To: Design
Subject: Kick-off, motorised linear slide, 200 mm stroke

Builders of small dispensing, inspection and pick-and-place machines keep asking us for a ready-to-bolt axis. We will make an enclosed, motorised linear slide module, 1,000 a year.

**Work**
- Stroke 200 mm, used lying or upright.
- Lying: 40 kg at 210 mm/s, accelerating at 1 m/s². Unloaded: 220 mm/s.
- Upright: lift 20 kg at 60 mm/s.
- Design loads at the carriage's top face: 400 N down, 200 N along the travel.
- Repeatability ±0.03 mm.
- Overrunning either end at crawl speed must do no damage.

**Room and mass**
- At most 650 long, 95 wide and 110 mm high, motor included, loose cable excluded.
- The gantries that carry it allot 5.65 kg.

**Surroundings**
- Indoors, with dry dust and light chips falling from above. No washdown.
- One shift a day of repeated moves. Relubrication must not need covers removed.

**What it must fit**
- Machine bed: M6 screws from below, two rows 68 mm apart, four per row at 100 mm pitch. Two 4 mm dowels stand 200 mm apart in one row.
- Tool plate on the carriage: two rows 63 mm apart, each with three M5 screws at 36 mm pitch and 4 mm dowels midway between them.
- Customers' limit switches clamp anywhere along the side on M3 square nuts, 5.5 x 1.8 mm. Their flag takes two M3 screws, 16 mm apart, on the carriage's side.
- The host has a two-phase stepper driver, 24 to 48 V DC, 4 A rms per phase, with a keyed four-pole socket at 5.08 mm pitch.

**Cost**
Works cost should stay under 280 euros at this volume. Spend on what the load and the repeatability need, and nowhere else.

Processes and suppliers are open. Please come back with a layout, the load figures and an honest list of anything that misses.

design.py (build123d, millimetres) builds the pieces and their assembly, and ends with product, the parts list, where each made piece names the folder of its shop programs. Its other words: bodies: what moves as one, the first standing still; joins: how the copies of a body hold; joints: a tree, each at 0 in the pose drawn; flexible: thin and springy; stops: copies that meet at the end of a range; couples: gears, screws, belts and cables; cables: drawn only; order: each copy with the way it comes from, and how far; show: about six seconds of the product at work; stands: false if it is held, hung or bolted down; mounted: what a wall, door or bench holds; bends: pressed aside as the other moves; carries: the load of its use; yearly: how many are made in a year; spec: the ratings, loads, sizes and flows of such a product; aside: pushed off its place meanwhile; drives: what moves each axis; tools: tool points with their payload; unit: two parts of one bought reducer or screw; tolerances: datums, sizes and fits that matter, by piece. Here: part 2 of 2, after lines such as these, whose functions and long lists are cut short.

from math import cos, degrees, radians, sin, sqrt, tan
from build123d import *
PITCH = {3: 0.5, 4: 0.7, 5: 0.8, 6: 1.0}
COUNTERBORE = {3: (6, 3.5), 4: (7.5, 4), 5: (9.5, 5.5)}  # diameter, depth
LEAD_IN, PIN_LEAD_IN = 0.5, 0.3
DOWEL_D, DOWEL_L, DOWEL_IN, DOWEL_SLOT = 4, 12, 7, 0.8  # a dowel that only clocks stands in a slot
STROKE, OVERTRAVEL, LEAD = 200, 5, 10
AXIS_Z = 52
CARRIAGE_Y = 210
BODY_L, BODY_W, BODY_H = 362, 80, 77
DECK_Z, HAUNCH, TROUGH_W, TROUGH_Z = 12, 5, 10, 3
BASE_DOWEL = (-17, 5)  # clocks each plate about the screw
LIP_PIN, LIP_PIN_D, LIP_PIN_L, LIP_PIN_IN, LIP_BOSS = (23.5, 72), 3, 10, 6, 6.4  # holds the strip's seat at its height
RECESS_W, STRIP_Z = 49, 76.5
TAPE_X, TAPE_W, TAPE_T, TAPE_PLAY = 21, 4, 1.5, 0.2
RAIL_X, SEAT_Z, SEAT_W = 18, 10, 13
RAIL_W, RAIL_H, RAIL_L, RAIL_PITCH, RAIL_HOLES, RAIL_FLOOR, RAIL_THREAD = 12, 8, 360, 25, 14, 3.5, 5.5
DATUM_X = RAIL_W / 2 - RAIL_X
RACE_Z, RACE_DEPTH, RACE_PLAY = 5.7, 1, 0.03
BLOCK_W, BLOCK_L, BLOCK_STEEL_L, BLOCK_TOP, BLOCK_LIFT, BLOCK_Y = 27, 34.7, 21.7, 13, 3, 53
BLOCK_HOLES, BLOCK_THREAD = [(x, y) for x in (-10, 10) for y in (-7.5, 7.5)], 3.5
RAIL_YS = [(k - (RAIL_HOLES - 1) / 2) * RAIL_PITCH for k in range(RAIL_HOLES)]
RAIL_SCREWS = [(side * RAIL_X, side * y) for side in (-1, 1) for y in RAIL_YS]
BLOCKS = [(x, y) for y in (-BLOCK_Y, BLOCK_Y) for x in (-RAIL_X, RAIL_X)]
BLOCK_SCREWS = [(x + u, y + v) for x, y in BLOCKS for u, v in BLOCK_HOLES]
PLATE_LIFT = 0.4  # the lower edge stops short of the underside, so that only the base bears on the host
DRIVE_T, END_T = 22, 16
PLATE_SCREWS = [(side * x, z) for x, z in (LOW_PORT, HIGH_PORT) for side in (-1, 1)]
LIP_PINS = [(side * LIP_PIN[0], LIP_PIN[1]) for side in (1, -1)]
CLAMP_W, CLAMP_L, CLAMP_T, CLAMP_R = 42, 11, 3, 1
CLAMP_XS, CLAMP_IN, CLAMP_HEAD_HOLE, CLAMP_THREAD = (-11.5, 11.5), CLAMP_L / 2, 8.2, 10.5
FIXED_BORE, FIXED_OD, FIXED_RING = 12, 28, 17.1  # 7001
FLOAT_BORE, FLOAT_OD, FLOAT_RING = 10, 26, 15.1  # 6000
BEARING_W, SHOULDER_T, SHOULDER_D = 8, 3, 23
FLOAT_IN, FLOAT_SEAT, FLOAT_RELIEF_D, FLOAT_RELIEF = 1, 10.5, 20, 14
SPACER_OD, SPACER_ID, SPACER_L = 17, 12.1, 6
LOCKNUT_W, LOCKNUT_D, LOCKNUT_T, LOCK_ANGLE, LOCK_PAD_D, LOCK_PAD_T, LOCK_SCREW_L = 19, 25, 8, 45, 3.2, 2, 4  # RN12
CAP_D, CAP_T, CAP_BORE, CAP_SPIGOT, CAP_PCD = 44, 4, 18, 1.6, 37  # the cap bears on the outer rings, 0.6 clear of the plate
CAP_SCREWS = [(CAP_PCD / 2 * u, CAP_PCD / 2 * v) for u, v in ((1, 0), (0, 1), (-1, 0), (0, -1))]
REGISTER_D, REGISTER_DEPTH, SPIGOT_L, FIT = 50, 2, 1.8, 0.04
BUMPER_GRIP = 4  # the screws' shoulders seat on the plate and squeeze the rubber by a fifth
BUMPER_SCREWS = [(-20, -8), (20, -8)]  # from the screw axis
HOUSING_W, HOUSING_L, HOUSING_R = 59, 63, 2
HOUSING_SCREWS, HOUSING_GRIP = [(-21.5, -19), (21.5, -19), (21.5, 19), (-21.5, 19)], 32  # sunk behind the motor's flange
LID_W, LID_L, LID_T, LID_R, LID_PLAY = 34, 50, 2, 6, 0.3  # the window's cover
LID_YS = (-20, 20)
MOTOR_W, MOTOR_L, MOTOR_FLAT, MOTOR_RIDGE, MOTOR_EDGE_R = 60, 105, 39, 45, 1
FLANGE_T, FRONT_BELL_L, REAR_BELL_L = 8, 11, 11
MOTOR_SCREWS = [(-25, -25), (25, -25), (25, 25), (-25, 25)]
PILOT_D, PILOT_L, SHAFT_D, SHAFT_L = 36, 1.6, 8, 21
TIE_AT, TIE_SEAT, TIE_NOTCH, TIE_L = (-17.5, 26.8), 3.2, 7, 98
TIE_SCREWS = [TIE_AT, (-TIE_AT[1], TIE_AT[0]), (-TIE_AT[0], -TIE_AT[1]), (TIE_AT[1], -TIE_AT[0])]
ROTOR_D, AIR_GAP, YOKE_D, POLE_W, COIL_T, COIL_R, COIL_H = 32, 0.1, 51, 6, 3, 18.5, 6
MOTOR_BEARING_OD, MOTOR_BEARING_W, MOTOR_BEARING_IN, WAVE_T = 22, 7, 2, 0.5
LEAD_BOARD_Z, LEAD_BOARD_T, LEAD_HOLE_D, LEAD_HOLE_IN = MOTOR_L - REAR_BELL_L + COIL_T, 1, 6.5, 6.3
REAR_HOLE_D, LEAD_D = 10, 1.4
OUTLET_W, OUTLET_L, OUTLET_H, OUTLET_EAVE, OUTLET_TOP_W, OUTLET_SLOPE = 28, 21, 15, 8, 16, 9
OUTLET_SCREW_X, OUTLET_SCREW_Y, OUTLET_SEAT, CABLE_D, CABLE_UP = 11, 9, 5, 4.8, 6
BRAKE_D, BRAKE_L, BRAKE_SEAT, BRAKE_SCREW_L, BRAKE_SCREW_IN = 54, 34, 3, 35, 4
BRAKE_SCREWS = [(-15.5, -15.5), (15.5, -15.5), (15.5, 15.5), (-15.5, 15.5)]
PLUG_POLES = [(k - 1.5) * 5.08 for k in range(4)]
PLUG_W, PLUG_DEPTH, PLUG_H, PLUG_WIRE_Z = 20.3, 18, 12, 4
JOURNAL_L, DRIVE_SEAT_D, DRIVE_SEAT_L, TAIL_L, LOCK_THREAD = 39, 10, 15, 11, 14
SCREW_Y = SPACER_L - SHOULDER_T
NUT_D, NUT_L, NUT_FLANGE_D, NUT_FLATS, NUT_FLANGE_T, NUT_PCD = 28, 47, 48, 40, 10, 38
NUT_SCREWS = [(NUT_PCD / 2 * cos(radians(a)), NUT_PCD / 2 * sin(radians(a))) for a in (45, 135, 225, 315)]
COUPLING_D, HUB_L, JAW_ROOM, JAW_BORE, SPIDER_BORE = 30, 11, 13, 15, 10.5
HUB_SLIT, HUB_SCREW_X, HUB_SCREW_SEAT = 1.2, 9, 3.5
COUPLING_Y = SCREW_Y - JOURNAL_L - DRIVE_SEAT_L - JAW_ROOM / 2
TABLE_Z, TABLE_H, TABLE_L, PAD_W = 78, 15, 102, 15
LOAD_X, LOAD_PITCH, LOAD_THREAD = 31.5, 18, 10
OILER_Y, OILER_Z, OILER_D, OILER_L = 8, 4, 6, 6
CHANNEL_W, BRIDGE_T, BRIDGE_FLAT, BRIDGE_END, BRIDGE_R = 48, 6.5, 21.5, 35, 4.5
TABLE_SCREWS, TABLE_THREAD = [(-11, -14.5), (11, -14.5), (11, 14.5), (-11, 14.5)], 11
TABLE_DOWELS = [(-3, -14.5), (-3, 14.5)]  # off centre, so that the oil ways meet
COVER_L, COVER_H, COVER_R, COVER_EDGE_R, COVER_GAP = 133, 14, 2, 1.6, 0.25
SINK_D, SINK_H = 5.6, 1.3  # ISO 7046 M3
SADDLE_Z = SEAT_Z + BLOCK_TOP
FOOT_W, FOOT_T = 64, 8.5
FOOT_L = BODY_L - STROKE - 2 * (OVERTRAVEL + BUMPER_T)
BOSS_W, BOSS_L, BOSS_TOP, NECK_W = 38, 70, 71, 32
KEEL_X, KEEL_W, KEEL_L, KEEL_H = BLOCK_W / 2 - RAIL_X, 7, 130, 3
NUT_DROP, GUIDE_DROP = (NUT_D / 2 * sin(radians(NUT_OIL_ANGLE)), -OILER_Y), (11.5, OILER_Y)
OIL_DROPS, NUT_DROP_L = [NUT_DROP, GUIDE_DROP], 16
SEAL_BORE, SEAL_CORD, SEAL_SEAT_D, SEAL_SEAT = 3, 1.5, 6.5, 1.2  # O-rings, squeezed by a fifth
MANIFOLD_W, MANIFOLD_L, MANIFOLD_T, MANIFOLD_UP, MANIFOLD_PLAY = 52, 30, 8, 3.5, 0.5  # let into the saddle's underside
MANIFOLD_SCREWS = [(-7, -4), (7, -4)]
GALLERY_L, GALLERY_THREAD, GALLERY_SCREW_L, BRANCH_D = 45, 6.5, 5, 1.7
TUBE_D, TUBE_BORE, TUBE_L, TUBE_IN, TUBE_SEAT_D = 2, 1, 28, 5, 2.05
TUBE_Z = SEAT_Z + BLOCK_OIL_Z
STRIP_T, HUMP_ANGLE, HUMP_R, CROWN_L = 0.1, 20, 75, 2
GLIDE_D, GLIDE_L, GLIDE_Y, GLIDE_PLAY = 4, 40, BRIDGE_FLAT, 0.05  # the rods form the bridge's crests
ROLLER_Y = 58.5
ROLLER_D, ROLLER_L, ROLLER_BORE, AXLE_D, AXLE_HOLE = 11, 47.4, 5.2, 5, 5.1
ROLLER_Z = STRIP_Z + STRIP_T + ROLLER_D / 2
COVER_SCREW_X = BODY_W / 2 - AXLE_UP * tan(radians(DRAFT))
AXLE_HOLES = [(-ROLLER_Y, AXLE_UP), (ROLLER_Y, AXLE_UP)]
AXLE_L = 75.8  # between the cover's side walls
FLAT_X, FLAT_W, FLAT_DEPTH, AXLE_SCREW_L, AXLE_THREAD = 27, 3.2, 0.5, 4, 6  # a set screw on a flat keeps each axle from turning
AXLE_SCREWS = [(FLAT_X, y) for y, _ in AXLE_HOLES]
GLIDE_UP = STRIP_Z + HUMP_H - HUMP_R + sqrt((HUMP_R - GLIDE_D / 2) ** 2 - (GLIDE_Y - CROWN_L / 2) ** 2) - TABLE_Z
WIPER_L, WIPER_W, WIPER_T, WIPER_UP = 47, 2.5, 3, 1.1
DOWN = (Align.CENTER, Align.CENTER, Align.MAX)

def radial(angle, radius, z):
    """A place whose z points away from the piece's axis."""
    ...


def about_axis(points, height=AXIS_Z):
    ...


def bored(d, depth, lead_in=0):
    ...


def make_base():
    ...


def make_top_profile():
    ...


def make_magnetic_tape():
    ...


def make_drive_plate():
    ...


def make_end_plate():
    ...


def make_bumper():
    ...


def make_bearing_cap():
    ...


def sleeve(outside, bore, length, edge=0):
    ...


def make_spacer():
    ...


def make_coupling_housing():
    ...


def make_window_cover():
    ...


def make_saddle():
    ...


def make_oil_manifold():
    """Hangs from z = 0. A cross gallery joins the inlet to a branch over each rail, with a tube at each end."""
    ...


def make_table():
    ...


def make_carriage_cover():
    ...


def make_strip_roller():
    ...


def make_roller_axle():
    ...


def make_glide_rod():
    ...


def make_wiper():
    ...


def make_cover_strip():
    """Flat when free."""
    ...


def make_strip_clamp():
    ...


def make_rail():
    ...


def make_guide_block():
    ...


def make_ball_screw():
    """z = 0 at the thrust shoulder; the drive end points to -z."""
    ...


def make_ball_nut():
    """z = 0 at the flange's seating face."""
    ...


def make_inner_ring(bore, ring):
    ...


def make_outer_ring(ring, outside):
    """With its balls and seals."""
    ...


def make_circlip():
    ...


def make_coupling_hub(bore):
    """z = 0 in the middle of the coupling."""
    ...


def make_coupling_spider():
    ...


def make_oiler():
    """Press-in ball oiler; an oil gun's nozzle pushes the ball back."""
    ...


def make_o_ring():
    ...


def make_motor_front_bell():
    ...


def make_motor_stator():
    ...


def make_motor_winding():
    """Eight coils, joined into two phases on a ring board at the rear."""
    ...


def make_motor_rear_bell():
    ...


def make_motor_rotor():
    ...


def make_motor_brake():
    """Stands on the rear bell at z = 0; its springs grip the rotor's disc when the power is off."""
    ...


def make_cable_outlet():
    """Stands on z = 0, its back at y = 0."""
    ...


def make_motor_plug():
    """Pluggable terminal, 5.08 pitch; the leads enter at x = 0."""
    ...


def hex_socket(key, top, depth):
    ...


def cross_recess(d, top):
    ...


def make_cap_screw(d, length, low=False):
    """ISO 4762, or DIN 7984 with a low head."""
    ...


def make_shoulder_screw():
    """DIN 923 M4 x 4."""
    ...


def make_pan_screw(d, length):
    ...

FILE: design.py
def make_countersunk_screw():
    """ISO 7046 M3 x 8; the top of its head lies at z = 0."""
    with BuildPart() as screw:
        Cone(3 / 2, SINK_D / 2, SINK_H, align=DOWN)
        Cylinder(3 / 2, 8, align=DOWN)
        cross_recess(3, 0)
    return screw.part


def make_set_screw(d, length):
    """ISO 4026; its top lies at z = 0."""
    with BuildPart() as screw:
        Cylinder(d / 2, length, align=DOWN)
        chamfer(screw.edges().sort_by(Axis.Z)[0], 0.12 * d)
        hex_socket(d / 2, 0, 0.4 * length)
    return screw.part


def make_locknut():
    """Square bearing locknut M12 x 1; its ground face lies at z = 0."""
    with BuildPart() as nut:
        with BuildSketch():
            Rectangle(LOCKNUT_W, LOCKNUT_W)
            Circle(LOCKNUT_D / 2, mode=Mode.INTERSECT)
        extrude(amount=LOCKNUT_T)
        Hole(FIXED_BORE / 2)
        with Locations(radial(LOCK_ANGLE, LOCKNUT_D / 2, LOCKNUT_T / 2)):
            bored(4, (LOCKNUT_D - FIXED_BORE - LOCK_PAD_T) / 2)
            bored(4 - PITCH[4], LOCKNUT_D / 2)
    return nut.part


# ---- Places


def to_motor(y, x=0, z=AXIS_Z):
    """A piece's z points to the motor, its y up."""
    return Location((x, y, z), (90, 0, 0))


def to_far_end(y, x=0, z=AXIS_Z):
    """A piece's z points away from the motor, its y up."""
    return Location((x, y, z), (90, 180, 0))


def on_carriage(x, y, z, side=0):
    """With a side, a piece's z points to it."""
    return Location((x, CARRIAGE_Y + y, z), (0, 90 * side, 0))


MIDDLE = BODY_L / 2
MOTOR_Y = -DRIVE_T - HOUSING_L
REAR_Y, MOTOR_TOP = MOTOR_Y - MOTOR_L, AXIS_Z + MOTOR_W / 2
NUT_Y = CARRIAGE_Y - BOSS_L / 2
FIXED_YS = (-SHOULDER_T, -SHOULDER_T - BEARING_W)
CAP_Y = -SHOULDER_T - 2 * BEARING_W
LOCKNUT_AT = to_motor(CAP_Y - SPACER_L)
LOCK_PAD_AT = LOCKNUT_AT * radial(LOCK_ANGLE, FIXED_BORE / 2, LOCKNUT_T / 2)
MANIFOLD_Z = SADDLE_Z + MANIFOLD_UP
SEALS = [(*GUIDE_DROP, MANIFOLD_Z + SEAL_SEAT / 2), *[(*drop, TABLE_Z - SEAL_SEAT / 2) for drop in OIL_DROPS]]
FLOAT_Y = BODY_L + FLOAT_IN
MOTOR_BEARING_YS = (MOTOR_Y - MOTOR_BEARING_IN, REAR_Y + MOTOR_BEARING_IN + MOTOR_BEARING_W)
CLAMP_YS = (-CLAMP_IN, BODY_L + CLAMP_IN)
PLUG_AT = (-68, -170, 0)

if __name__ == "__main__":
    top_profile, tape, rail, block = make_top_profile(), make_magnetic_tape(), make_rail(), make_guide_block()
    bumper, spacer, clamp, wiper, oiler = make_bumper(), make_spacer(), make_strip_clamp(), make_wiper(), make_oiler()
    roller, axle, glide_rod = make_strip_roller(), make_roller_axle(), make_glide_rod()
    fixed_inner, fixed_outer = make_inner_ring(FIXED_BORE, FIXED_RING), make_outer_ring(FIXED_RING, FIXED_OD)
    motor_bearing = sleeve(MOTOR_BEARING_OD, SHAFT_D + FIT, MOTOR_BEARING_W, PIN_LEAD_IN)
    m3x8, m4x12, m4x16, m4x40 = make_cap_screw(3, 8), make_cap_screw(4, 12), make_cap_screw(4, 16), make_cap_screw(4, 40)
    m5x20, m5x25, low_m4x12 = make_cap_screw(5, 20), make_cap_screw(5, 25), make_cap_screw(4, 12, low=True)
    shouldered, countersunk, dowel = make_shoulder_screw(), make_countersunk_screw(), sleeve(DOWEL_D, 0, DOWEL_L, 0.4)
    tie_screw, outlet_screw, brake_screw = make_pan_screw(3, TIE_L), make_pan_screw(2.5, 8), make_pan_screw(3, BRAKE_SCREW_L)
    lip_pin, axle_screw = sleeve(LIP_PIN_D, 0, LIP_PIN_L, PIN_LEAD_IN), make_set_screw(3, AXLE_SCREW_L)
    o_ring, oil_tube = make_o_ring(), sleeve(TUBE_D, TUBE_BORE, TUBE_L)
    sunk = COUNTERBORE[5][1]

    assembly = Compound(children=[
        Location((0, MIDDLE, 0)) * make_base(),  # Base-1
        *[Location((0, MIDDLE, 0), (0, 0, turn)) * top_profile for turn in (0, 180)],  # Top profile
        *[Location((x, MIDDLE, STRIP_Z)) * tape for x in (TAPE_X, -TAPE_X)],  # Magnetic tape
        *[Location((x, MIDDLE, SEAT_Z)) * rail for x in (-RAIL_X, RAIL_X)],  # Rail
        *[Location((x, MIDDLE + y, SEAT_Z + RAIL_FLOOR)) * m3x8 for x, y in RAIL_SCREWS],  # Rail screw
        to_motor(0, z=0) * make_drive_plate(),  # Drive plate-1
        to_far_end(BODY_L, z=0) * make_end_plate(),  # End plate-1
        *[to_motor(y, *BASE_DOWEL) * dowel for y in (DOWEL_IN, BODY_L + DOWEL_L - DOWEL_IN)],  # Plate dowel
        *[to_motor(y, x, z) * lip_pin for x, z in LIP_PINS for y in (LIP_PIN_IN, BODY_L + LIP_PIN_L - LIP_PIN_IN)],  # Profile dowel
        *[to_motor(sunk - DRIVE_T, x, z) * m5x25 for x, z in PLATE_SCREWS],  # Plate screw
        *[to_far_end(BODY_L + END_T - sunk, x, z) * m5x25 for x, z in PLATE_SCREWS],  # Plate screw
        to_far_end(0) * bumper,  # Bumper-1
        to_motor(BODY_L) * bumper,  # Bumper-2
        *[to_far_end(BUMPER_GRIP, x, z) * shouldered for x, z in about_axis(BUMPER_SCREWS)],  # Bumper screw
        *[to_motor(BODY_L - BUMPER_GRIP, x, z) * shouldered for x, z in about_axis(BUMPER_SCREWS)],  # Bumper screw
        on_carriage(0, 0, STRIP_Z) * make_cover_strip(),  # Cover strip-1
        *[Location((0, y, STRIP_Z + STRIP_T)) * clamp for y in CLAMP_YS],  # Strip clamp
        *[Location((x, y, STRIP_Z + STRIP_T + CLAMP_T)) * low_m4x12 for y in CLAMP_YS for x in CLAMP_XS],  # Strip screw

        to_far_end(SCREW_Y) * make_ball_screw(),  # Ball screw-1
        *[to_motor(y) * fixed_inner for y in FIXED_YS],  # Fixed bearing inner ring
        *[to_motor(y) * fixed_outer for y in FIXED_YS],  # Fixed bearing outer ring
        *[to_motor(y) * spacer for y in (SCREW_Y, CAP_Y)],  # Spacer
        LOCKNUT_AT * make_locknut(),  # Locknut-1
        LOCK_PAD_AT * sleeve(LOCK_PAD_D, 0, LOCK_PAD_T),  # Locknut pad-1
        LOCK_PAD_AT * Pos(0, 0, LOCK_PAD_T + LOCK_SCREW_L) * make_set_screw(4, LOCK_SCREW_L),  # Locknut set screw-1
        to_motor(CAP_Y - CAP_SPIGOT) * make_bearing_cap(),  # Bearing cap-1
        *[to_motor(CAP_Y - CAP_SPIGOT - CAP_T, x, z) * m4x12 for x, z in about_axis(CAP_SCREWS)],  # Bearing cap screw
        to_far_end(FLOAT_Y) * make_inner_ring(FLOAT_BORE, FLOAT_RING),  # Floating bearing inner ring-1
        to_far_end(FLOAT_Y) * make_outer_ring(FLOAT_RING, FLOAT_OD),  # Floating bearing outer ring-1
        to_far_end(FLOAT_Y + BEARING_W) * make_circlip(),  # Circlip-1
        to_motor(-DRIVE_T) * make_coupling_housing(),  # Coupling housing-1
        *[to_motor(-DRIVE_T - HOUSING_GRIP, x, z) * m4x40 for x, z in about_axis(HOUSING_SCREWS)],  # Housing screw
        to_far_end(COUPLING_Y) * Rot(0, 0, 90) * make_coupling_hub(DRIVE_SEAT_D),  # Coupling output hub-1
        to_motor(COUPLING_Y) * make_coupling_spider(),  # Coupling spider-1
        to_motor(COUPLING_Y) * Rot(0, 0, -90) * make_coupling_hub(SHAFT_D),  # Coupling input hub-1
        *[Location((-HUB_SCREW_SEAT, COUPLING_Y + way * (JAW_ROOM + HUB_L) / 2, AXIS_Z + way * HUB_SCREW_X), (0, -90, 0)) * m4x12
          for way in (1, -1)],  # Coupling clamp screw
        Location((LID_T - HOUSING_W / 2, COUPLING_Y, AXIS_Z), (0, -90, 0)) * make_window_cover(),  # Window cover-1
        *[Location((-HOUSING_W / 2, COUPLING_Y + y, AXIS_Z), (0, -90, 0)) * countersunk for y in LID_YS],  # Window screw

        to_motor(MOTOR_Y) * make_motor_front_bell(),  # Motor front bell-1
        to_motor(MOTOR_Y) * make_motor_stator(),  # Motor stator-1
        to_motor(MOTOR_Y) * make_motor_winding(),  # Motor winding-1
        to_motor(MOTOR_Y) * make_motor_rear_bell(),  # Motor rear bell-1
        to_motor(MOTOR_Y) * make_motor_rotor(),  # Motor rotor-1
        to_motor(REAR_Y) * make_motor_brake(),  # Motor brake-1
        *[to_motor(REAR_Y - BRAKE_L + BRAKE_SEAT, x, z) * brake_screw for x, z in about_axis(BRAKE_SCREWS)],  # Brake screw
        *[to_motor(y) * motor_bearing for y in MOTOR_BEARING_YS],  # Motor bearing
        to_motor(REAR_Y + MOTOR_BEARING_IN) * sleeve(MOTOR_BEARING_OD - 0.4, 16, WAVE_T),  # Motor wave washer-1
        *[to_far_end(MOTOR_Y - TIE_SEAT, x, z) * tie_screw for x, z in about_axis(TIE_SCREWS)],  # Motor tie screw
        Location((0, REAR_Y, MOTOR_TOP)) * make_cable_outlet(),  # Cable outlet-1
        *[Location((x, REAR_Y + OUTLET_SCREW_Y, MOTOR_TOP + OUTLET_SEAT)) * outlet_screw for x in (-OUTLET_SCREW_X, OUTLET_SCREW_X)],  # Outlet screw
        *[to_motor(MOTOR_Y - FLANGE_T, x, z) * m4x16 for x, z in about_axis(MOTOR_SCREWS)],  # Motor screw
        Location(PLUG_AT) * make_motor_plug(),  # Motor plug-1

        *[on_carriage(x, y, SEAT_Z) * block for x, y in BLOCKS],  # Guide block
        on_carriage(0, 0, SADDLE_Z) * make_saddle(),  # Saddle-1
        *[on_carriage(x, y, SADDLE_Z + FOOT_T - COUNTERBORE[3][1]) * m3x8 for x, y in BLOCK_SCREWS],  # Saddle screw
        on_carriage(0, 0, MANIFOLD_Z) * make_oil_manifold(),  # Oil manifold-1
        *[on_carriage(x, y, MANIFOLD_Z - MANIFOLD_T) * Rot(180, 0, 0) * m4x16 for x, y in MANIFOLD_SCREWS],  # Manifold screw
        on_carriage(MANIFOLD_W / 2, OILER_Y, MANIFOLD_Z - MANIFOLD_T / 2, 1) * make_set_screw(5, GALLERY_SCREW_L),  # Gallery screw-1
        *[on_carriage(x, way * (MANIFOLD_L / 2 - TUBE_IN), TUBE_Z) * Rot(-90 * way, 0, 0) * oil_tube
          for way in (-1, 1) for x in (-RAIL_X, RAIL_X)],  # Oil tube
        *[on_carriage(*at) * o_ring for at in SEALS],  # O-ring
        to_far_end(NUT_Y) * make_ball_nut(),  # Ball nut-1
        *[to_motor(NUT_Y - NUT_FLANGE_T, x, z) * m5x20 for x, z in about_axis(NUT_SCREWS)],  # Flange screw
        *[on_carriage(x, y, TABLE_Z - DOWEL_IN) * dowel for x, y in TABLE_DOWELS],  # Table dowel
        on_carriage(0, 0, TABLE_Z) * make_table(),  # Table-1
        *[on_carriage(x, y, TABLE_Z + BRIDGE_T - COUNTERBORE[4][1]) * m4x12 for x, y in TABLE_SCREWS],  # Table screw
        *[on_carriage(BODY_W / 2, y, TABLE_Z + OILER_Z, 1) * oiler for y in (-OILER_Y, OILER_Y)],  # Oiler
        *[on_carriage(-GLIDE_L / 2, y, TABLE_Z + GLIDE_UP, 1) * glide_rod for y in (-GLIDE_Y, GLIDE_Y)],  # Glide rod
        *[on_carriage(-ROLLER_L / 2, y, ROLLER_Z, 1) * roller for y in (-ROLLER_Y, ROLLER_Y)],  # Strip roller
        *[on_carriage(-AXLE_L / 2, y, ROLLER_Z, 1) * axle for y in (-ROLLER_Y, ROLLER_Y)],  # Roller axle
        *[on_carriage(x, y, ROLLER_Z + AXLE_D / 2 - FLAT_DEPTH + AXLE_SCREW_L) * axle_screw for x, y in AXLE_SCREWS],  # Axle set screw
        on_carriage(0, 0, TABLE_Z) * make_carriage_cover(),  # Carriage cover-1
        *[on_carriage(0, way * (COVER_L - WIPER_W) / 2, TABLE_Z + WIPER_UP - WIPER_T) * wiper for way in (-1, 1)],  # Wiper
        *[on_carriage(side * COVER_SCREW_X, y, ROLLER_Z, side) * countersunk for side in (-1, 1) for y in (-ROLLER_Y, ROLLER_Y)],  # Cover screw
    ])


def copies(name, last, first=1):
    return [f"{name}-{k}" for k in range(first, last + 1)]


def put(names, way, travel):
    return {"put": names, "from": way, "travel": travel}


def with_saddle_at(y, step, riders=()):
    """A step of the order, for which the saddle is run along the rails to y."""
    return {**step, "aside": {name: [0, y - CARRIAGE_Y, 0] for name in [*SADDLE_PARTS, *riders]}}


ABOVE, BELOW, LEFT, RIGHT, MOTOR_END, FAR_END = [0, 0, 1], [0, 0, -1], [-1, 0, 0], [1, 0, 0], [0, -1, 0], [0, 1, 0]
SLIDE_RANGE = [MIDDLE - CARRIAGE_Y + way * (STROKE / 2 + OVERTRAVEL) for way in (-1, 1)]
ROLLER_RATIO = -degrees(2 / ROLLER_D)
BLACK, SILVER, BRIGHT, MOTOR_BLACK = "#141414 anodised aluminium", "#e2e2de anodised aluminium", "stainless steel", "#141414 paint"
MOTOR = "NEMA 24 stepper motor 60 x 105, 2 phases, 1.8 deg, 4 A, 3 N m, with spring-applied brake 1.5 N m, 24 V DC"
BALL_SCREW = "ball screw 1610 C7, 16 x 10, BK12 and BF12 ends, flanged nut with lube groove and hole in its body"
LOCKNUT = "precision bearing locknut RN12, M12 x 1, 19 x 8, with brass locking pad"
COUPLING = "jaw coupling 30 x 35, clamping hubs 8 and 10, 7 N m"
ANGULAR = "angular contact ball bearing 7001 AC 2RS, 12 x 28 x 8, matched back to back"
MOTOR_PARTS = ["Motor front bell-1", "Motor stator-1", "Motor rear bell-1", "Motor rotor-1", "Motor wave washer-1", "Cable outlet-1",
               "Motor winding-1", *copies("Motor bearing", 2), *copies("Motor tie screw", 4), *copies("Outlet screw", 2),
               "Motor brake-1", *copies("Brake screw", 4)]
STRIP_GUIDES = ["Saddle-1", "Table-1", "Carriage cover-1", *copies("Table dowel", 2), *copies("Table screw", 4), *copies("Glide rod", 2),
                *copies("Roller axle", 2), *copies("Wiper", 2), *copies("O-ring", 3, 2)]
SADDLE_PARTS = ["Saddle-1", "Oil manifold-1", "Gallery screw-1", "O-ring-1", *copies("Manifold screw", 2), *copies("Oil tube", 4),
                *copies("Table dowel", 2), *copies("Guide block", 4), *copies("Saddle screw", 16)]
NUT_PARTS = ["Ball nut-1", *copies("Flange screw", 4)]

CABLE_WAY = [
    ((0, REAR_Y + OUTLET_L - 3, MOTOR_TOP + CABLE_UP), (0, 1, 0)), ((0, REAR_Y + OUTLET_L, MOTOR_TOP + CABLE_UP), (0, 1, 0)),
    ((-14, -159, 88), (-1, 0.1, -0.2)), ((-39, -164, 72), (-0.55, -0.3, -0.8)), ((-47, -174, 45), (-0.1, -0.25, -1)),
    ((-58, -186, 20), (-0.75, -0.4, -0.5)), ((-88, -192, 14), (-1, 0, 0)), ((-102, -181, 18), (0.1, 1, 0.2)),
    ((-82, -164, 17), (0.9, 0.4, -0.1)), ((-46, -156, 12), (1, 0, 0)), ((-32, -174, 10), (-0.3, -1, 0)),
    ((-52, -196, 9), (-0.85, -0.5, 0)), ((-86, -203, 9), (-1, 0, 0)), ((-113, -186, 9), (0, 1, 0)),
    ((-92, -159, 9), (0.85, 0.5, 0)), ((-56, -149, 3), (1, 0, 0)), ((-38, -172, 2.5), (-0.3, -1, 0)),
    ((-57, -195, 2.5), (-0.85, -0.5, 0)), ((-88, -203, 2.5), (-1, -0.05, 0)), ((-100, -202, 2.5), (-1, 0.2, 0)),
]
LEAD_COLOURS = ("#1e5fc8", "#e8c020", "#d8202a", "#18a078")


def winding_lead(k):
    """One of the four leads, from the winding's board up into the sheath."""
    (_, y, z), heading = CABLE_WAY[0]
    x = (k - 1.5) * LEAD_D
    return [((x, REAR_Y + LEAD_HOLE_IN, AXIS_Z + COIL_R + COIL_H / 2), ABOVE), ((x, REAR_Y + LEAD_HOLE_IN, MOTOR_TOP), ABOVE), ((0.7 * x, y, z), heading)]


def plug_lead(k):
    """One of the four leads, from the end of the sheath to its pole of the plug."""
    (x, y, z), heading = CABLE_WAY[-1]
    fan = k - 1.5
    return [((x, y - 0.9 * fan, z), heading), ((-107 - 1.3 * fan, -193, 1.5), (0.3, 1, 0)),
            ((-87 - 0.8 * fan, -173 + 1.1 * fan, 1.5), (0.85, 0.5, 0)), ((PLUG_AT[0], PLUG_AT[1] + PLUG_POLES[k], PLUG_WIRE_Z), (1, 0, 0))]


def brake_lead(k):
    """One of the brake's two leads, out of its side and down to the host's supply."""
    y = REAR_Y - BRAKE_L / 2 + (k - 0.5) * LEAD_D
    return [((BRAKE_D / 2 - 5, y, AXIS_Z), RIGHT), ((BRAKE_D / 2, y, AXIS_Z), RIGHT), ((46, y, 32), BELOW),
            ((64, y, 1.5), RIGHT), ((104, y, 1.5), RIGHT)]


product = {
    "name": "Enclosed ball screw linear slide, 80 wide, 200 stroke",
    "yearly": 1000,
    "pieces": {
        "Base": {"folder": "base", "material": "aluminium 6063-T6", "finish": SILVER},
        "Top profile": {"folder": "top_profile", "material": "aluminium 6063-T6", "finish": SILVER},
        "Drive plate": {"folder": "drive_plate", "material": "aluminium 6061-T6", "finish": BLACK},
        "End plate": {"folder": "end_plate", "material": "aluminium 6061-T6", "finish": BLACK},
        "Coupling housing": {"folder": "coupling_housing", "material": "aluminium 6063-T6", "finish": BLACK},
        "Bearing cap": {"folder": "bearing_cap", "material": "free-cutting steel 11SMnPb30", "finish": "blackened steel"},
        "Spacer": {"folder": "spacer", "material": "free-cutting steel 11SMnPb30", "finish": "blackened steel"},
        "Saddle": {"folder": "saddle", "material": "aluminium 6061-T6", "finish": "aluminium"},
        "Oil manifold": {"folder": "oil_manifold", "material": "aluminium 6061-T6", "finish": "aluminium"},
        "Table": {"folder": "table", "material": "aluminium 6061-T6", "finish": BLACK},
        "Carriage cover": {"folder": "carriage_cover", "material": "ABS", "finish": "#181818 plastic"},
        "Strip roller": {"folder": "strip_roller", "material": "acetal (POM)", "finish": "white plastic"},
        "Roller axle": {"folder": "roller_axle", "material": "stainless steel 303", "finish": BRIGHT},
        "Glide rod": {"folder": "glide_rod", "material": "acetal (POM)", "finish": "white plastic"},
        "Wiper": {"folder": "wiper", "material": "felt", "finish": "black felt"},
        "Cover strip": {"folder": "cover_strip", "material": "stainless spring steel 301", "finish": BRIGHT, "flexible": True},
        "Strip clamp": {"folder": "strip_clamp", "material": "brass C260", "finish": "brass"},
        "Bumper": {"folder": "bumper", "material": "rubber NBR", "finish": "black rubber"},
        "Window cover": {"folder": "window_cover", "material": "aluminium 5052-H32", "finish": BLACK},

        "Rail": {"bought": "profile rail MGN12 x 360", "material": "steel", "finish": "steel", "grams": 234},
        "Guide block": {"bought": "linear guide block MGN12C", "material": "steel", "finish": "steel", "grams": 34, "threads": [
            {"male": False, "d": 3, "pitch": PITCH[3], "from": [x, y, BLOCK_TOP], "to": [x, y, BLOCK_TOP - BLOCK_THREAD]} for x, y in BLOCK_HOLES]},
        "Magnetic tape": {"bought": "self-adhesive magnetic tape 4 x 1.5 x 360", "material": "ferrite", "finish": "#2a2624 plastic", "grams": 8},
        "Ball screw": {"bought": BALL_SCREW, "material": "steel", "finish": "steel", "grams": 570, "threads": [
            {"male": True, "d": FIXED_BORE, "pitch": 1, "from": [0, 0, -JOURNAL_L], "to": [0, 0, LOCK_THREAD - JOURNAL_L]}]},
        "Ball nut": {"bought": BALL_SCREW, "material": "steel", "finish": "steel", "grams": 190},
        "Fixed bearing inner ring": {"bought": ANGULAR, "material": "steel", "finish": "steel", "grams": 7},
        "Fixed bearing outer ring": {"bought": ANGULAR, "material": "steel", "finish": "steel", "grams": 14},
        "Floating bearing inner ring": {"bought": "BEARING 6000"},
        "Floating bearing outer ring": {"bought": "BEARING 6000"},
        "Circlip": {"bought": "circlip DIN 471 10 x 1", "material": "spring steel", "finish": "blackened steel", "grams": 0.4, "flexible": True},
        "Locknut": {"bought": LOCKNUT, "material": "steel", "finish": "blackened steel", "grams": 15, "threads": [
            {"male": False, "d": FIXED_BORE, "pitch": 1, "from": [0, 0, 0], "to": [0, 0, LOCKNUT_T]},
            {"male": False, "d": 4, "pitch": PITCH[4], "from": radial(LOCK_ANGLE, LOCKNUT_D / 2, LOCKNUT_T / 2).position,
             "to": radial(LOCK_ANGLE, (FIXED_BORE + LOCK_PAD_T) / 2, LOCKNUT_T / 2).position}]},
        "Locknut pad": {"bought": LOCKNUT, "material": "brass", "finish": "brass", "grams": 0.1},
        **{hub: {"bought": COUPLING, "material": "aluminium", "finish": "aluminium", "grams": 21, "threads": [
            {"male": False, "d": 4, "pitch": PITCH[4], "from": [HUB_SCREW_X, HUB_SLIT / 2, (JAW_ROOM + HUB_L) / 2], "to": [HUB_SCREW_X, 11, (JAW_ROOM + HUB_L) / 2]}]}
           for hub in ("Coupling input hub", "Coupling output hub")},
        "Coupling spider": {"bought": COUPLING, "material": "TPU", "finish": "#c0281e plastic", "grams": 5},
        "Oiler": {"bought": "press-in ball oiler 6 x 6, DIN 3410 F", "material": "brass", "finish": "brass", "grams": 1},
        "Oil tube": {"bought": "nylon tube 2 x 1, 28 long", "material": "PA6", "finish": "white plastic", "grams": 0.1},
        "O-ring": {"bought": "ORING 3x1.5", "material": "rubber NBR"},

        "Motor front bell": {"bought": MOTOR, "material": "aluminium", "finish": MOTOR_BLACK, "grams": 65},
        "Motor stator": {"bought": MOTOR, "material": "steel", "finish": MOTOR_BLACK, "grams": 720},
        "Motor winding": {"bought": MOTOR, "material": "copper", "finish": "copper", "grams": 120},
        "Motor rear bell": {"bought": MOTOR, "material": "aluminium", "finish": MOTOR_BLACK, "grams": 50},
        "Motor rotor": {"bought": MOTOR, "material": "steel", "finish": "steel", "grams": 430},
        "Motor brake": {"bought": MOTOR, "material": "steel", "finish": MOTOR_BLACK, "grams": 362},
        "Brake screw": {"bought": MOTOR, "material": "steel", "finish": BRIGHT, "grams": 2},
        "Motor bearing": {"bought": MOTOR, "material": "steel", "finish": "steel", "grams": 12},
        "Motor wave washer": {"bought": MOTOR, "material": "steel", "finish": "steel", "grams": 0.5},
        "Motor tie screw": {"bought": MOTOR, "material": "steel", "finish": BRIGHT, "grams": 5},
        "Cable outlet": {"bought": MOTOR, "material": "PA6", "finish": "#181818 plastic", "grams": 5},
        "Outlet screw": {"bought": MOTOR, "material": "steel", "finish": "blackened steel", "grams": 0.5},
        "Motor plug": {"bought": "keyed terminal plug, 4 poles, 5.08 pitch, 12 A", "material": "PA6", "finish": "green plastic", "grams": 7},

        # Screws without a locking patch take medium thread lock; it also seals the gallery screw
        "Rail screw": {"bought": "ISO4762 M3x8"},
        "Saddle screw": {"bought": "ISO4762 M3x8"},
        "Table screw": {"bought": "ISO4762 M4x12"},
        "Bearing cap screw": {"bought": "ISO4762 M4x12"},
        "Coupling clamp screw": {"bought": "ISO4762 M4x12"},
        "Motor screw": {"bought": "ISO4762 M4x16", "finish": BRIGHT},
        "Flange screw": {"bought": "ISO4762 M5x20"},
        "Plate screw": {"bought": "ISO4762 M5x25", "finish": BRIGHT},
        "Housing screw": {"bought": "ISO4762 M4x40"},
        "Manifold screw": {"bought": "ISO4762 M4x16", "finish": BRIGHT},
        "Strip screw": {"bought": "low-head socket screw M4 x 12, DIN 7984", "material": "stainless steel 304", "finish": BRIGHT, "grams": 1.7,
                        "threads": [{"male": True, "d": 4, "pitch": PITCH[4], "from": [0, 0, 0], "to": [0, 0, -12]}]},
        "Bumper screw": {"bought": "pan-head shoulder screw M4 x 4, DIN 923", "material": "stainless steel 303", "finish": BRIGHT, "grams": 2.2,
                         "threads": [{"male": True, "d": 4, "pitch": PITCH[4], "from": [0, 0, -BUMPER_GRIP], "to": [0, 0, -BUMPER_GRIP - 6]}]},
        **{screw: {"bought": "countersunk cross-recess screw M3 x 8, ISO 7046, with nylon locking patch", "material": "stainless steel 304",
                   "finish": BRIGHT, "grams": 0.5, "threads": [{"male": True, "d": 3, "pitch": PITCH[3], "from": [0, 0, -SINK_H], "to": [0, 0, -8]}]}
           for screw in ("Cover screw", "Window screw")},
        "Gallery screw": {"bought": "ISO4026 M5x5"},
        "Locknut set screw": {"bought": "ISO4026 M4x4"},
        "Axle set screw": {"bought": "ISO4026 M3x4"},
        "Profile dowel": {"bought": "ISO2338 3x10"},
        "Plate dowel": {"bought": "ISO2338 4x12"},
        "Table dowel": {"bought": "ISO2338 4x12"},
    },
    "bodies": {
        "frame": ["Base-1"],
        "carriage": [*dict.fromkeys(STRIP_GUIDES + SADDLE_PARTS), *NUT_PARTS, *copies("Oiler", 2), *copies("Axle set screw", 2),
                     *copies("Cover screw", 4)],
        "spindle": ["Ball screw-1", "Locknut-1", "Locknut pad-1", "Locknut set screw-1", "Circlip-1", "Floating bearing inner ring-1",
                    "Motor rotor-1", "Coupling input hub-1", "Coupling spider-1", "Coupling output hub-1",
                    *copies("Coupling clamp screw", 2), *copies("Spacer", 2), *copies("Fixed bearing inner ring", 2)],
        "near roller": ["Strip roller-1"],
        "far roller": ["Strip roller-2"],
    },
    "joins": [
        *[[pin, "Base-1", "press"] for pin in copies("Plate dowel", 2)],
        *[[pin, f"Top profile-{k}", "press"] for k in (1, 2) for pin in copies("Profile dowel", 2 * k, 2 * k - 1)],
        *[[tube, "Oil manifold-1", "glue"] for tube in copies("Oil tube", 4)],  # epoxy, which seals the seat
        *[[pin, "Saddle-1", "press"] for pin in copies("Table dowel", 2)],
        *[[cup, "Table-1", "press"] for cup in copies("Oiler", 2)],
        *[[f"Magnetic tape-{k}", f"Top profile-{k}", "glue"] for k in (1, 2)],
        *[[felt, "Carriage cover-1", "glue"] for felt in copies("Wiper", 2)],
        ["Floating bearing inner ring-1", "Ball screw-1", "press"],
        ["Circlip-1", "Ball screw-1", "snap"],
        ["Coupling output hub-1", "Ball screw-1", "clamp"],
        ["Coupling input hub-1", "Motor rotor-1", "clamp"],
    ],
    # The slide's range runs from bumper to bumper: the stroke, and the overtravel at each end
    "joints": [
        {"name": "slide", "type": "slide", "on": "frame", "moves": "carriage", "at": [0, CARRIAGE_Y, SEAT_Z + RACE_Z], "axis": FAR_END, "range": SLIDE_RANGE},
        {"name": "screw", "type": "hinge", "on": "frame", "moves": "spindle", "at": [0, FIXED_YS[1], AXIS_Z], "axis": FAR_END},
        {"name": "near roller", "type": "hinge", "on": "carriage", "moves": "near roller", "at": [0, CARRIAGE_Y - ROLLER_Y, ROLLER_Z], "axis": RIGHT},
        {"name": "far roller", "type": "hinge", "on": "carriage", "moves": "far roller", "at": [0, CARRIAGE_Y + ROLLER_Y, ROLLER_Z], "axis": RIGHT},
    ],
    "stops": [{"joint": "slide", "at": at, "between": ["Saddle-1", pad]} for at, pad in zip(SLIDE_RANGE, copies("Bumper", 2))],
    "couples": [
        {"follows": "screw", "drive": "slide", "ratio": -360 / LEAD, "between": ["Ball screw-1", "Ball nut-1"], "unit": True},
        {"follows": "near roller", "drive": "slide", "between": ["Strip roller-1", "Cover strip-1"], "friction": True, "ratio": ROLLER_RATIO},
        {"follows": "far roller", "drive": "slide", "between": ["Strip roller-2", "Cover strip-1"], "friction": True, "ratio": ROLLER_RATIO},
    ],
    # Only the rollers, glide rods and wipers touch the strip, whose hump travels with them.
    "bends": [["Cover strip-1", guide] for guide in STRIP_GUIDES + copies("Strip roller", 2)],
    # Through a 10 mm lead at 90%. With the power off, the brake holds 1.5 N m; upright, 20 kg turns the screw with 0.33 N m.
    # Lying, 40 kg at 210 mm/s and 1 m/s2 takes 0.25 N m; upright, the rating is 20 kg at 60 mm/s, which takes 0.55 N m.
    # Peak is 3 N m holding; rated is 1 N m at lifting speed, and falls to about 0.4 N m (225 N) at top speed
    "drives": [{"joint": "slide", "by": ["Motor stator-1", "Motor rotor-1"], "rated": 560, "peak": 1690, "speed": 220, "brake": True}],
    "tools": [{"on": "Table-1", "at": [0, CARRIAGE_Y, TABLE_Z + TABLE_H], "payload_kg": 40}],
    # Supply: the host's two-phase stepper driver, 24 to 48 V DC, 4 A rms and 5.6 A peak; the host's stop button cuts it.
    # Motor: one cable, 4 x 0.5 mm2, to the keyed plug: red A+, green A-, yellow B+, blue B-. No encoder, sensor or fan.
    # Brake: two leads with bare ends, red + and black -, for a switched 24 V DC supply from the host.
    # The stop button, or a failure of the driver's supply, must cut the brake's supply too, or an upright load falls.
    "cables": [
        {"d": CABLE_D, "finish": "black rubber", "through": [["frame", at, way] for at, way in CABLE_WAY]},
        *[{"d": LEAD_D, "finish": f"{colour} plastic", "through": [["frame", at, way] for at, way in lead(k)]}
          for lead in (winding_lead, plug_lead) for k, colour in enumerate(LEAD_COLOURS)],
        *[{"d": LEAD_D, "finish": f"{colour} plastic", "through": [["frame", at, way] for at, way in brake_lead(k)]}
          for k, colour in enumerate(("#d8202a", "#141414"))],
    ],
    "order": [
        {"put": ["Base-1"]},
        put(["Plate dowel-1"], MOTOR_END, 15),
        put(["Plate dowel-2"], FAR_END, 15),
        {"put": ["Rail-1"], "path": [[-LEAD_IN, 0, 0], [0, 0, 60]]},
        put(copies("Rail screw", RAIL_HOLES), ABOVE, 65),  # with the master rail pressed to its shoulder
        put(["Rail-2"], ABOVE, 60),
        put(copies("Guide block", 2), MOTOR_END, 190),
        put(copies("Guide block", 4, 3), FAR_END, 130),
        {"group": "manifold", "steps": [
            {"put": ["Oil manifold-1"]},
            put(["Gallery screw-1"], RIGHT, 20),
            put(copies("Oil tube", 2), MOTOR_END, 10),
            put(copies("Oil tube", 4, 3), FAR_END, 10)]},
        {"group": "saddle", "steps": [
            {"put": ["Saddle-1"]},
            put(copies("Table dowel", 2), ABOVE, 15),
            put(["O-ring-1"], BELOW, 15),
            put(["@manifold"], BELOW, 15),
            put(copies("Manifold screw", 2), BELOW, 25)]},
        # The blocks wait 4 further out, and are then slid onto the oil tubes
        {"put": ["@saddle"], "path": [[LEAD_IN, 0, 0], [0, 0, 55]],
         "aside": {name: [0, 4 * y / BLOCK_Y, 0] for name, (_, y) in zip(copies("Guide block", 4), BLOCKS)}},
        put(copies("Saddle screw", 16), ABOVE, 70),  # with the keel pressed to the master blocks
        # The saddle leads the second rail parallel: each screw is driven just beside its foot
        *[with_saddle_at(MIDDLE + y + (FOOT_L / 2 + 10) * (1 if y < 0 else -1), put([f"Rail screw-{k}"], ABOVE, 65))
          for k, y in enumerate(RAIL_YS, RAIL_HOLES + 1)],
        put(["Ball screw-1", "Ball nut-1"], MOTOR_END, 390),
        put(copies("Flange screw", 4), MOTOR_END, 30),
        *[{"group": f"top {k}", "steps": [
            {"put": [f"Top profile-{k}"]},
            put([f"Profile dowel-{2 * k - 1}"], MOTOR_END, 15),
            put([f"Profile dowel-{2 * k}"], FAR_END, 15),
            put([f"Magnetic tape-{k}"], ABOVE, 15)]} for k in (1, 2)],
        *[put([f"@top {k}"], FAR_END, 380) for k in (1, 2)],
        put(["Spacer-1"], MOTOR_END, 65),
        {"group": "drive head", "steps": [
            {"put": ["Drive plate-1"]},
            put(["Fixed bearing inner ring-1", "Fixed bearing outer ring-1"], MOTOR_END, 25),
            put(["Fixed bearing inner ring-2", "Fixed bearing outer ring-2"], MOTOR_END, 25),
            put(["Bearing cap-1"], MOTOR_END, 15),
            put(copies("Bearing cap screw", 4), MOTOR_END, 20),  # crosswise, to 1 N m
            put(["Bumper-1"], FAR_END, 10),
            put(copies("Bumper screw", 2), FAR_END, 20)]},
        put(["@drive head"], MOTOR_END, 70),
        put(["Spacer-2"], MOTOR_END, 40),
        put(["Locknut-1", "Locknut pad-1"], MOTOR_END, 35),  # a collet holds the far journal
        put(["Locknut set screw-1"], [1, 0, 1], 50),
        # Each plate is tightened with the nut run up to it: the screw then centres its bearing on the nut's own line
        with_saddle_at(MIDDLE - STROKE / 2, put(copies("Plate screw", 4), MOTOR_END, 60), NUT_PARTS),
        put(["Floating bearing inner ring-1", "Floating bearing outer ring-1"], FAR_END, 20),
        put(["Circlip-1"], FAR_END, 10),
        {"group": "far end", "steps": [{"put": ["End plate-1"]}, put(["Bumper-2"], MOTOR_END, 10), put(copies("Bumper screw", 4, 3), MOTOR_END, 20)]},
        put(["@far end"], FAR_END, 30),
        with_saddle_at(MIDDLE + STROKE / 2, put(copies("Plate screw", 8, 5), FAR_END, 40), NUT_PARTS),

        put(copies("O-ring", 3, 2), ABOVE, 15),
        {"group": "table", "steps": [{"put": ["Table-1"]}, put(copies("Oiler", 2), RIGHT, 12)]},
        put(["@table"], ABOVE, 15),
        put(copies("Table screw", 4), ABOVE, 30),
        put(copies("Glide rod", 2), ABOVE, 20),
        put(["Cover strip-1"], ABOVE, 25),  # it goes in bowed, so that its ends spring into the plates
        put(["Strip clamp-1"], FAR_END, 15),
        put(copies("Strip screw", 2), ABOVE, 20),
        put(copies("Strip roller", 2), ABOVE, 20),  # they draw the hump's length in from the strip's free far end
        put(copies("Roller axle", 2), RIGHT, 85),
        put(copies("Axle set screw", 2), ABOVE, 15),
        put(["Strip clamp-2"], MOTOR_END, 15),
        put(copies("Strip screw", 4, 3), ABOVE, 20),  # after a full stroke has settled the strip, and with no pull on it
        {"group": "cover", "steps": [{"put": ["Carriage cover-1"]}, put(copies("Wiper", 2), BELOW, 10)]},
        put(["@cover"], ABOVE, 25),
        put(copies("Cover screw", 2), LEFT, 15),
        put(copies("Cover screw", 4, 3), RIGHT, 15),
        put(["Coupling housing-1"], MOTOR_END, 40),
        put(copies("Housing screw", 4), MOTOR_END, 80),
        put(["Coupling output hub-1", "Coupling spider-1", "Coupling input hub-1"], MOTOR_END, 55),
        put(MOTOR_PARTS, MOTOR_END, 30),
        put(copies("Motor screw", 4), MOTOR_END, 160),  # past the brake, with a long key
        put(["Motor plug-1"], LEFT, 30),
        put(copies("Coupling clamp screw", 2), LEFT, 40),  # they come in the hubs, and are only tightened here
        put(["Window cover-1"], LEFT, 10),
        put(copies("Window screw", 2), LEFT, 15),
    ],
    "show": [
        {"move": {"slide": SLIDE_RANGE[1] - OVERTRAVEL}, "seconds": 1.2},
        {"move": {"slide": SLIDE_RANGE[0] + OVERTRAVEL}, "seconds": 2.8},
        {"move": {"slide": 0}, "seconds": 2},
    ],
    "carries": [{"on": ["Table-1"], "newtons": 400}],
    "stands": False,
    "mounted": ["Base-1"],
    "spec": {
        "size": [None, STROKE + 402, None], "grams": 5650, "volts": 24, "rpm": 1320,
        "work": [{"drive": "slide", "by": "motor", "out": "slide", "travel": STROKE, "newtons": 210, "rated": 560}],  # lifting 20 kg at 60 mm/s
        "loads": [{"on": "Table-1", "newtons": 400, "way": BELOW}, {"on": "Table-1", "newtons": 200, "way": MOTOR_END}],
    },
    "tolerances": {
        # Base and top profiles are equally long within 0.06, which tilts each plate by less than 2 minutes.
        # The rail seats are level within 0.02; MGN12 blocks without preload allow 0.05
        "Base": {"general": "ISO 2768-mK", "datums": [[-RAIL_X, 0, SEAT_Z], [DATUM_X, 0, (SEAT_Z + DECK_Z) / 2], [RAIL_X, -MIDDLE, SEAT_Z / 2]], "features": [
            {"at": [RAIL_X, 0, SEAT_Z], "place": 0.02}, {"at": [RAIL_X, 0, 0], "place": 0.03}, {"at": [RAIL_X, MIDDLE, SEAT_Z / 2], "place": 0.03}]},
        "Top profile": {"general": "ISO 2768-mK", "datums": [[RECESS_W / 2, -MIDDLE, STRIP_Z - TAPE_T]], "features": [
            {"at": [RECESS_W / 2, MIDDLE, STRIP_Z - TAPE_T], "place": 0.03}]},
        "Drive plate": {"general": "ISO 2768-mK", "features": [
            {"at": [0, AXIS_Z, SHOULDER_T + BEARING_W], "d": FIXED_OD, "size": "H7", "position": 0.08, "ra": 0.8},
            {"at": [0, AXIS_Z, DRIVE_T - REGISTER_DEPTH / 2], "d": REGISTER_D, "size": "H7"}, {"at": [0, PLATE_LIFT, DRIVE_T / 2], "place": 0.1}]},
        "End plate": {"general": "ISO 2768-mK", "features": [
            {"at": [0, AXIS_Z, FLOAT_SEAT / 2], "d": FLOAT_OD, "size": "H7", "position": 0.08, "ra": 0.8}, {"at": [0, PLATE_LIFT, END_T / 2], "place": 0.1}]},
        "Coupling housing": {"general": "ISO 2768-mK", "features": [{"at": [0, 0, HOUSING_L - PILOT_L], "d": PILOT_D, "size": "H7"}]},
        "Saddle": {"general": "ISO 2768-mK", "datums": [[RAIL_X, BLOCK_Y, 0], [KEEL_X, BLOCK_Y, -KEEL_H / 2]], "features": [
            {"at": [0, -BOSS_L / 4, AXIS_Z - SADDLE_Z], "d": NUT_D, "size": "H7", "position": 0.04}, {"at": [0, 0, TABLE_Z - SADDLE_Z], "place": 0.05}]},
        "Table": {"general": "ISO 2768-mK", "datums": [[0, 0, 0]], "features": [
            {"at": [x, y, z], "d": AXLE_HOLE, "position": 0.1} for x in (-LOAD_X, LOAD_X) for y, z in AXLE_HOLES]},
    },
}
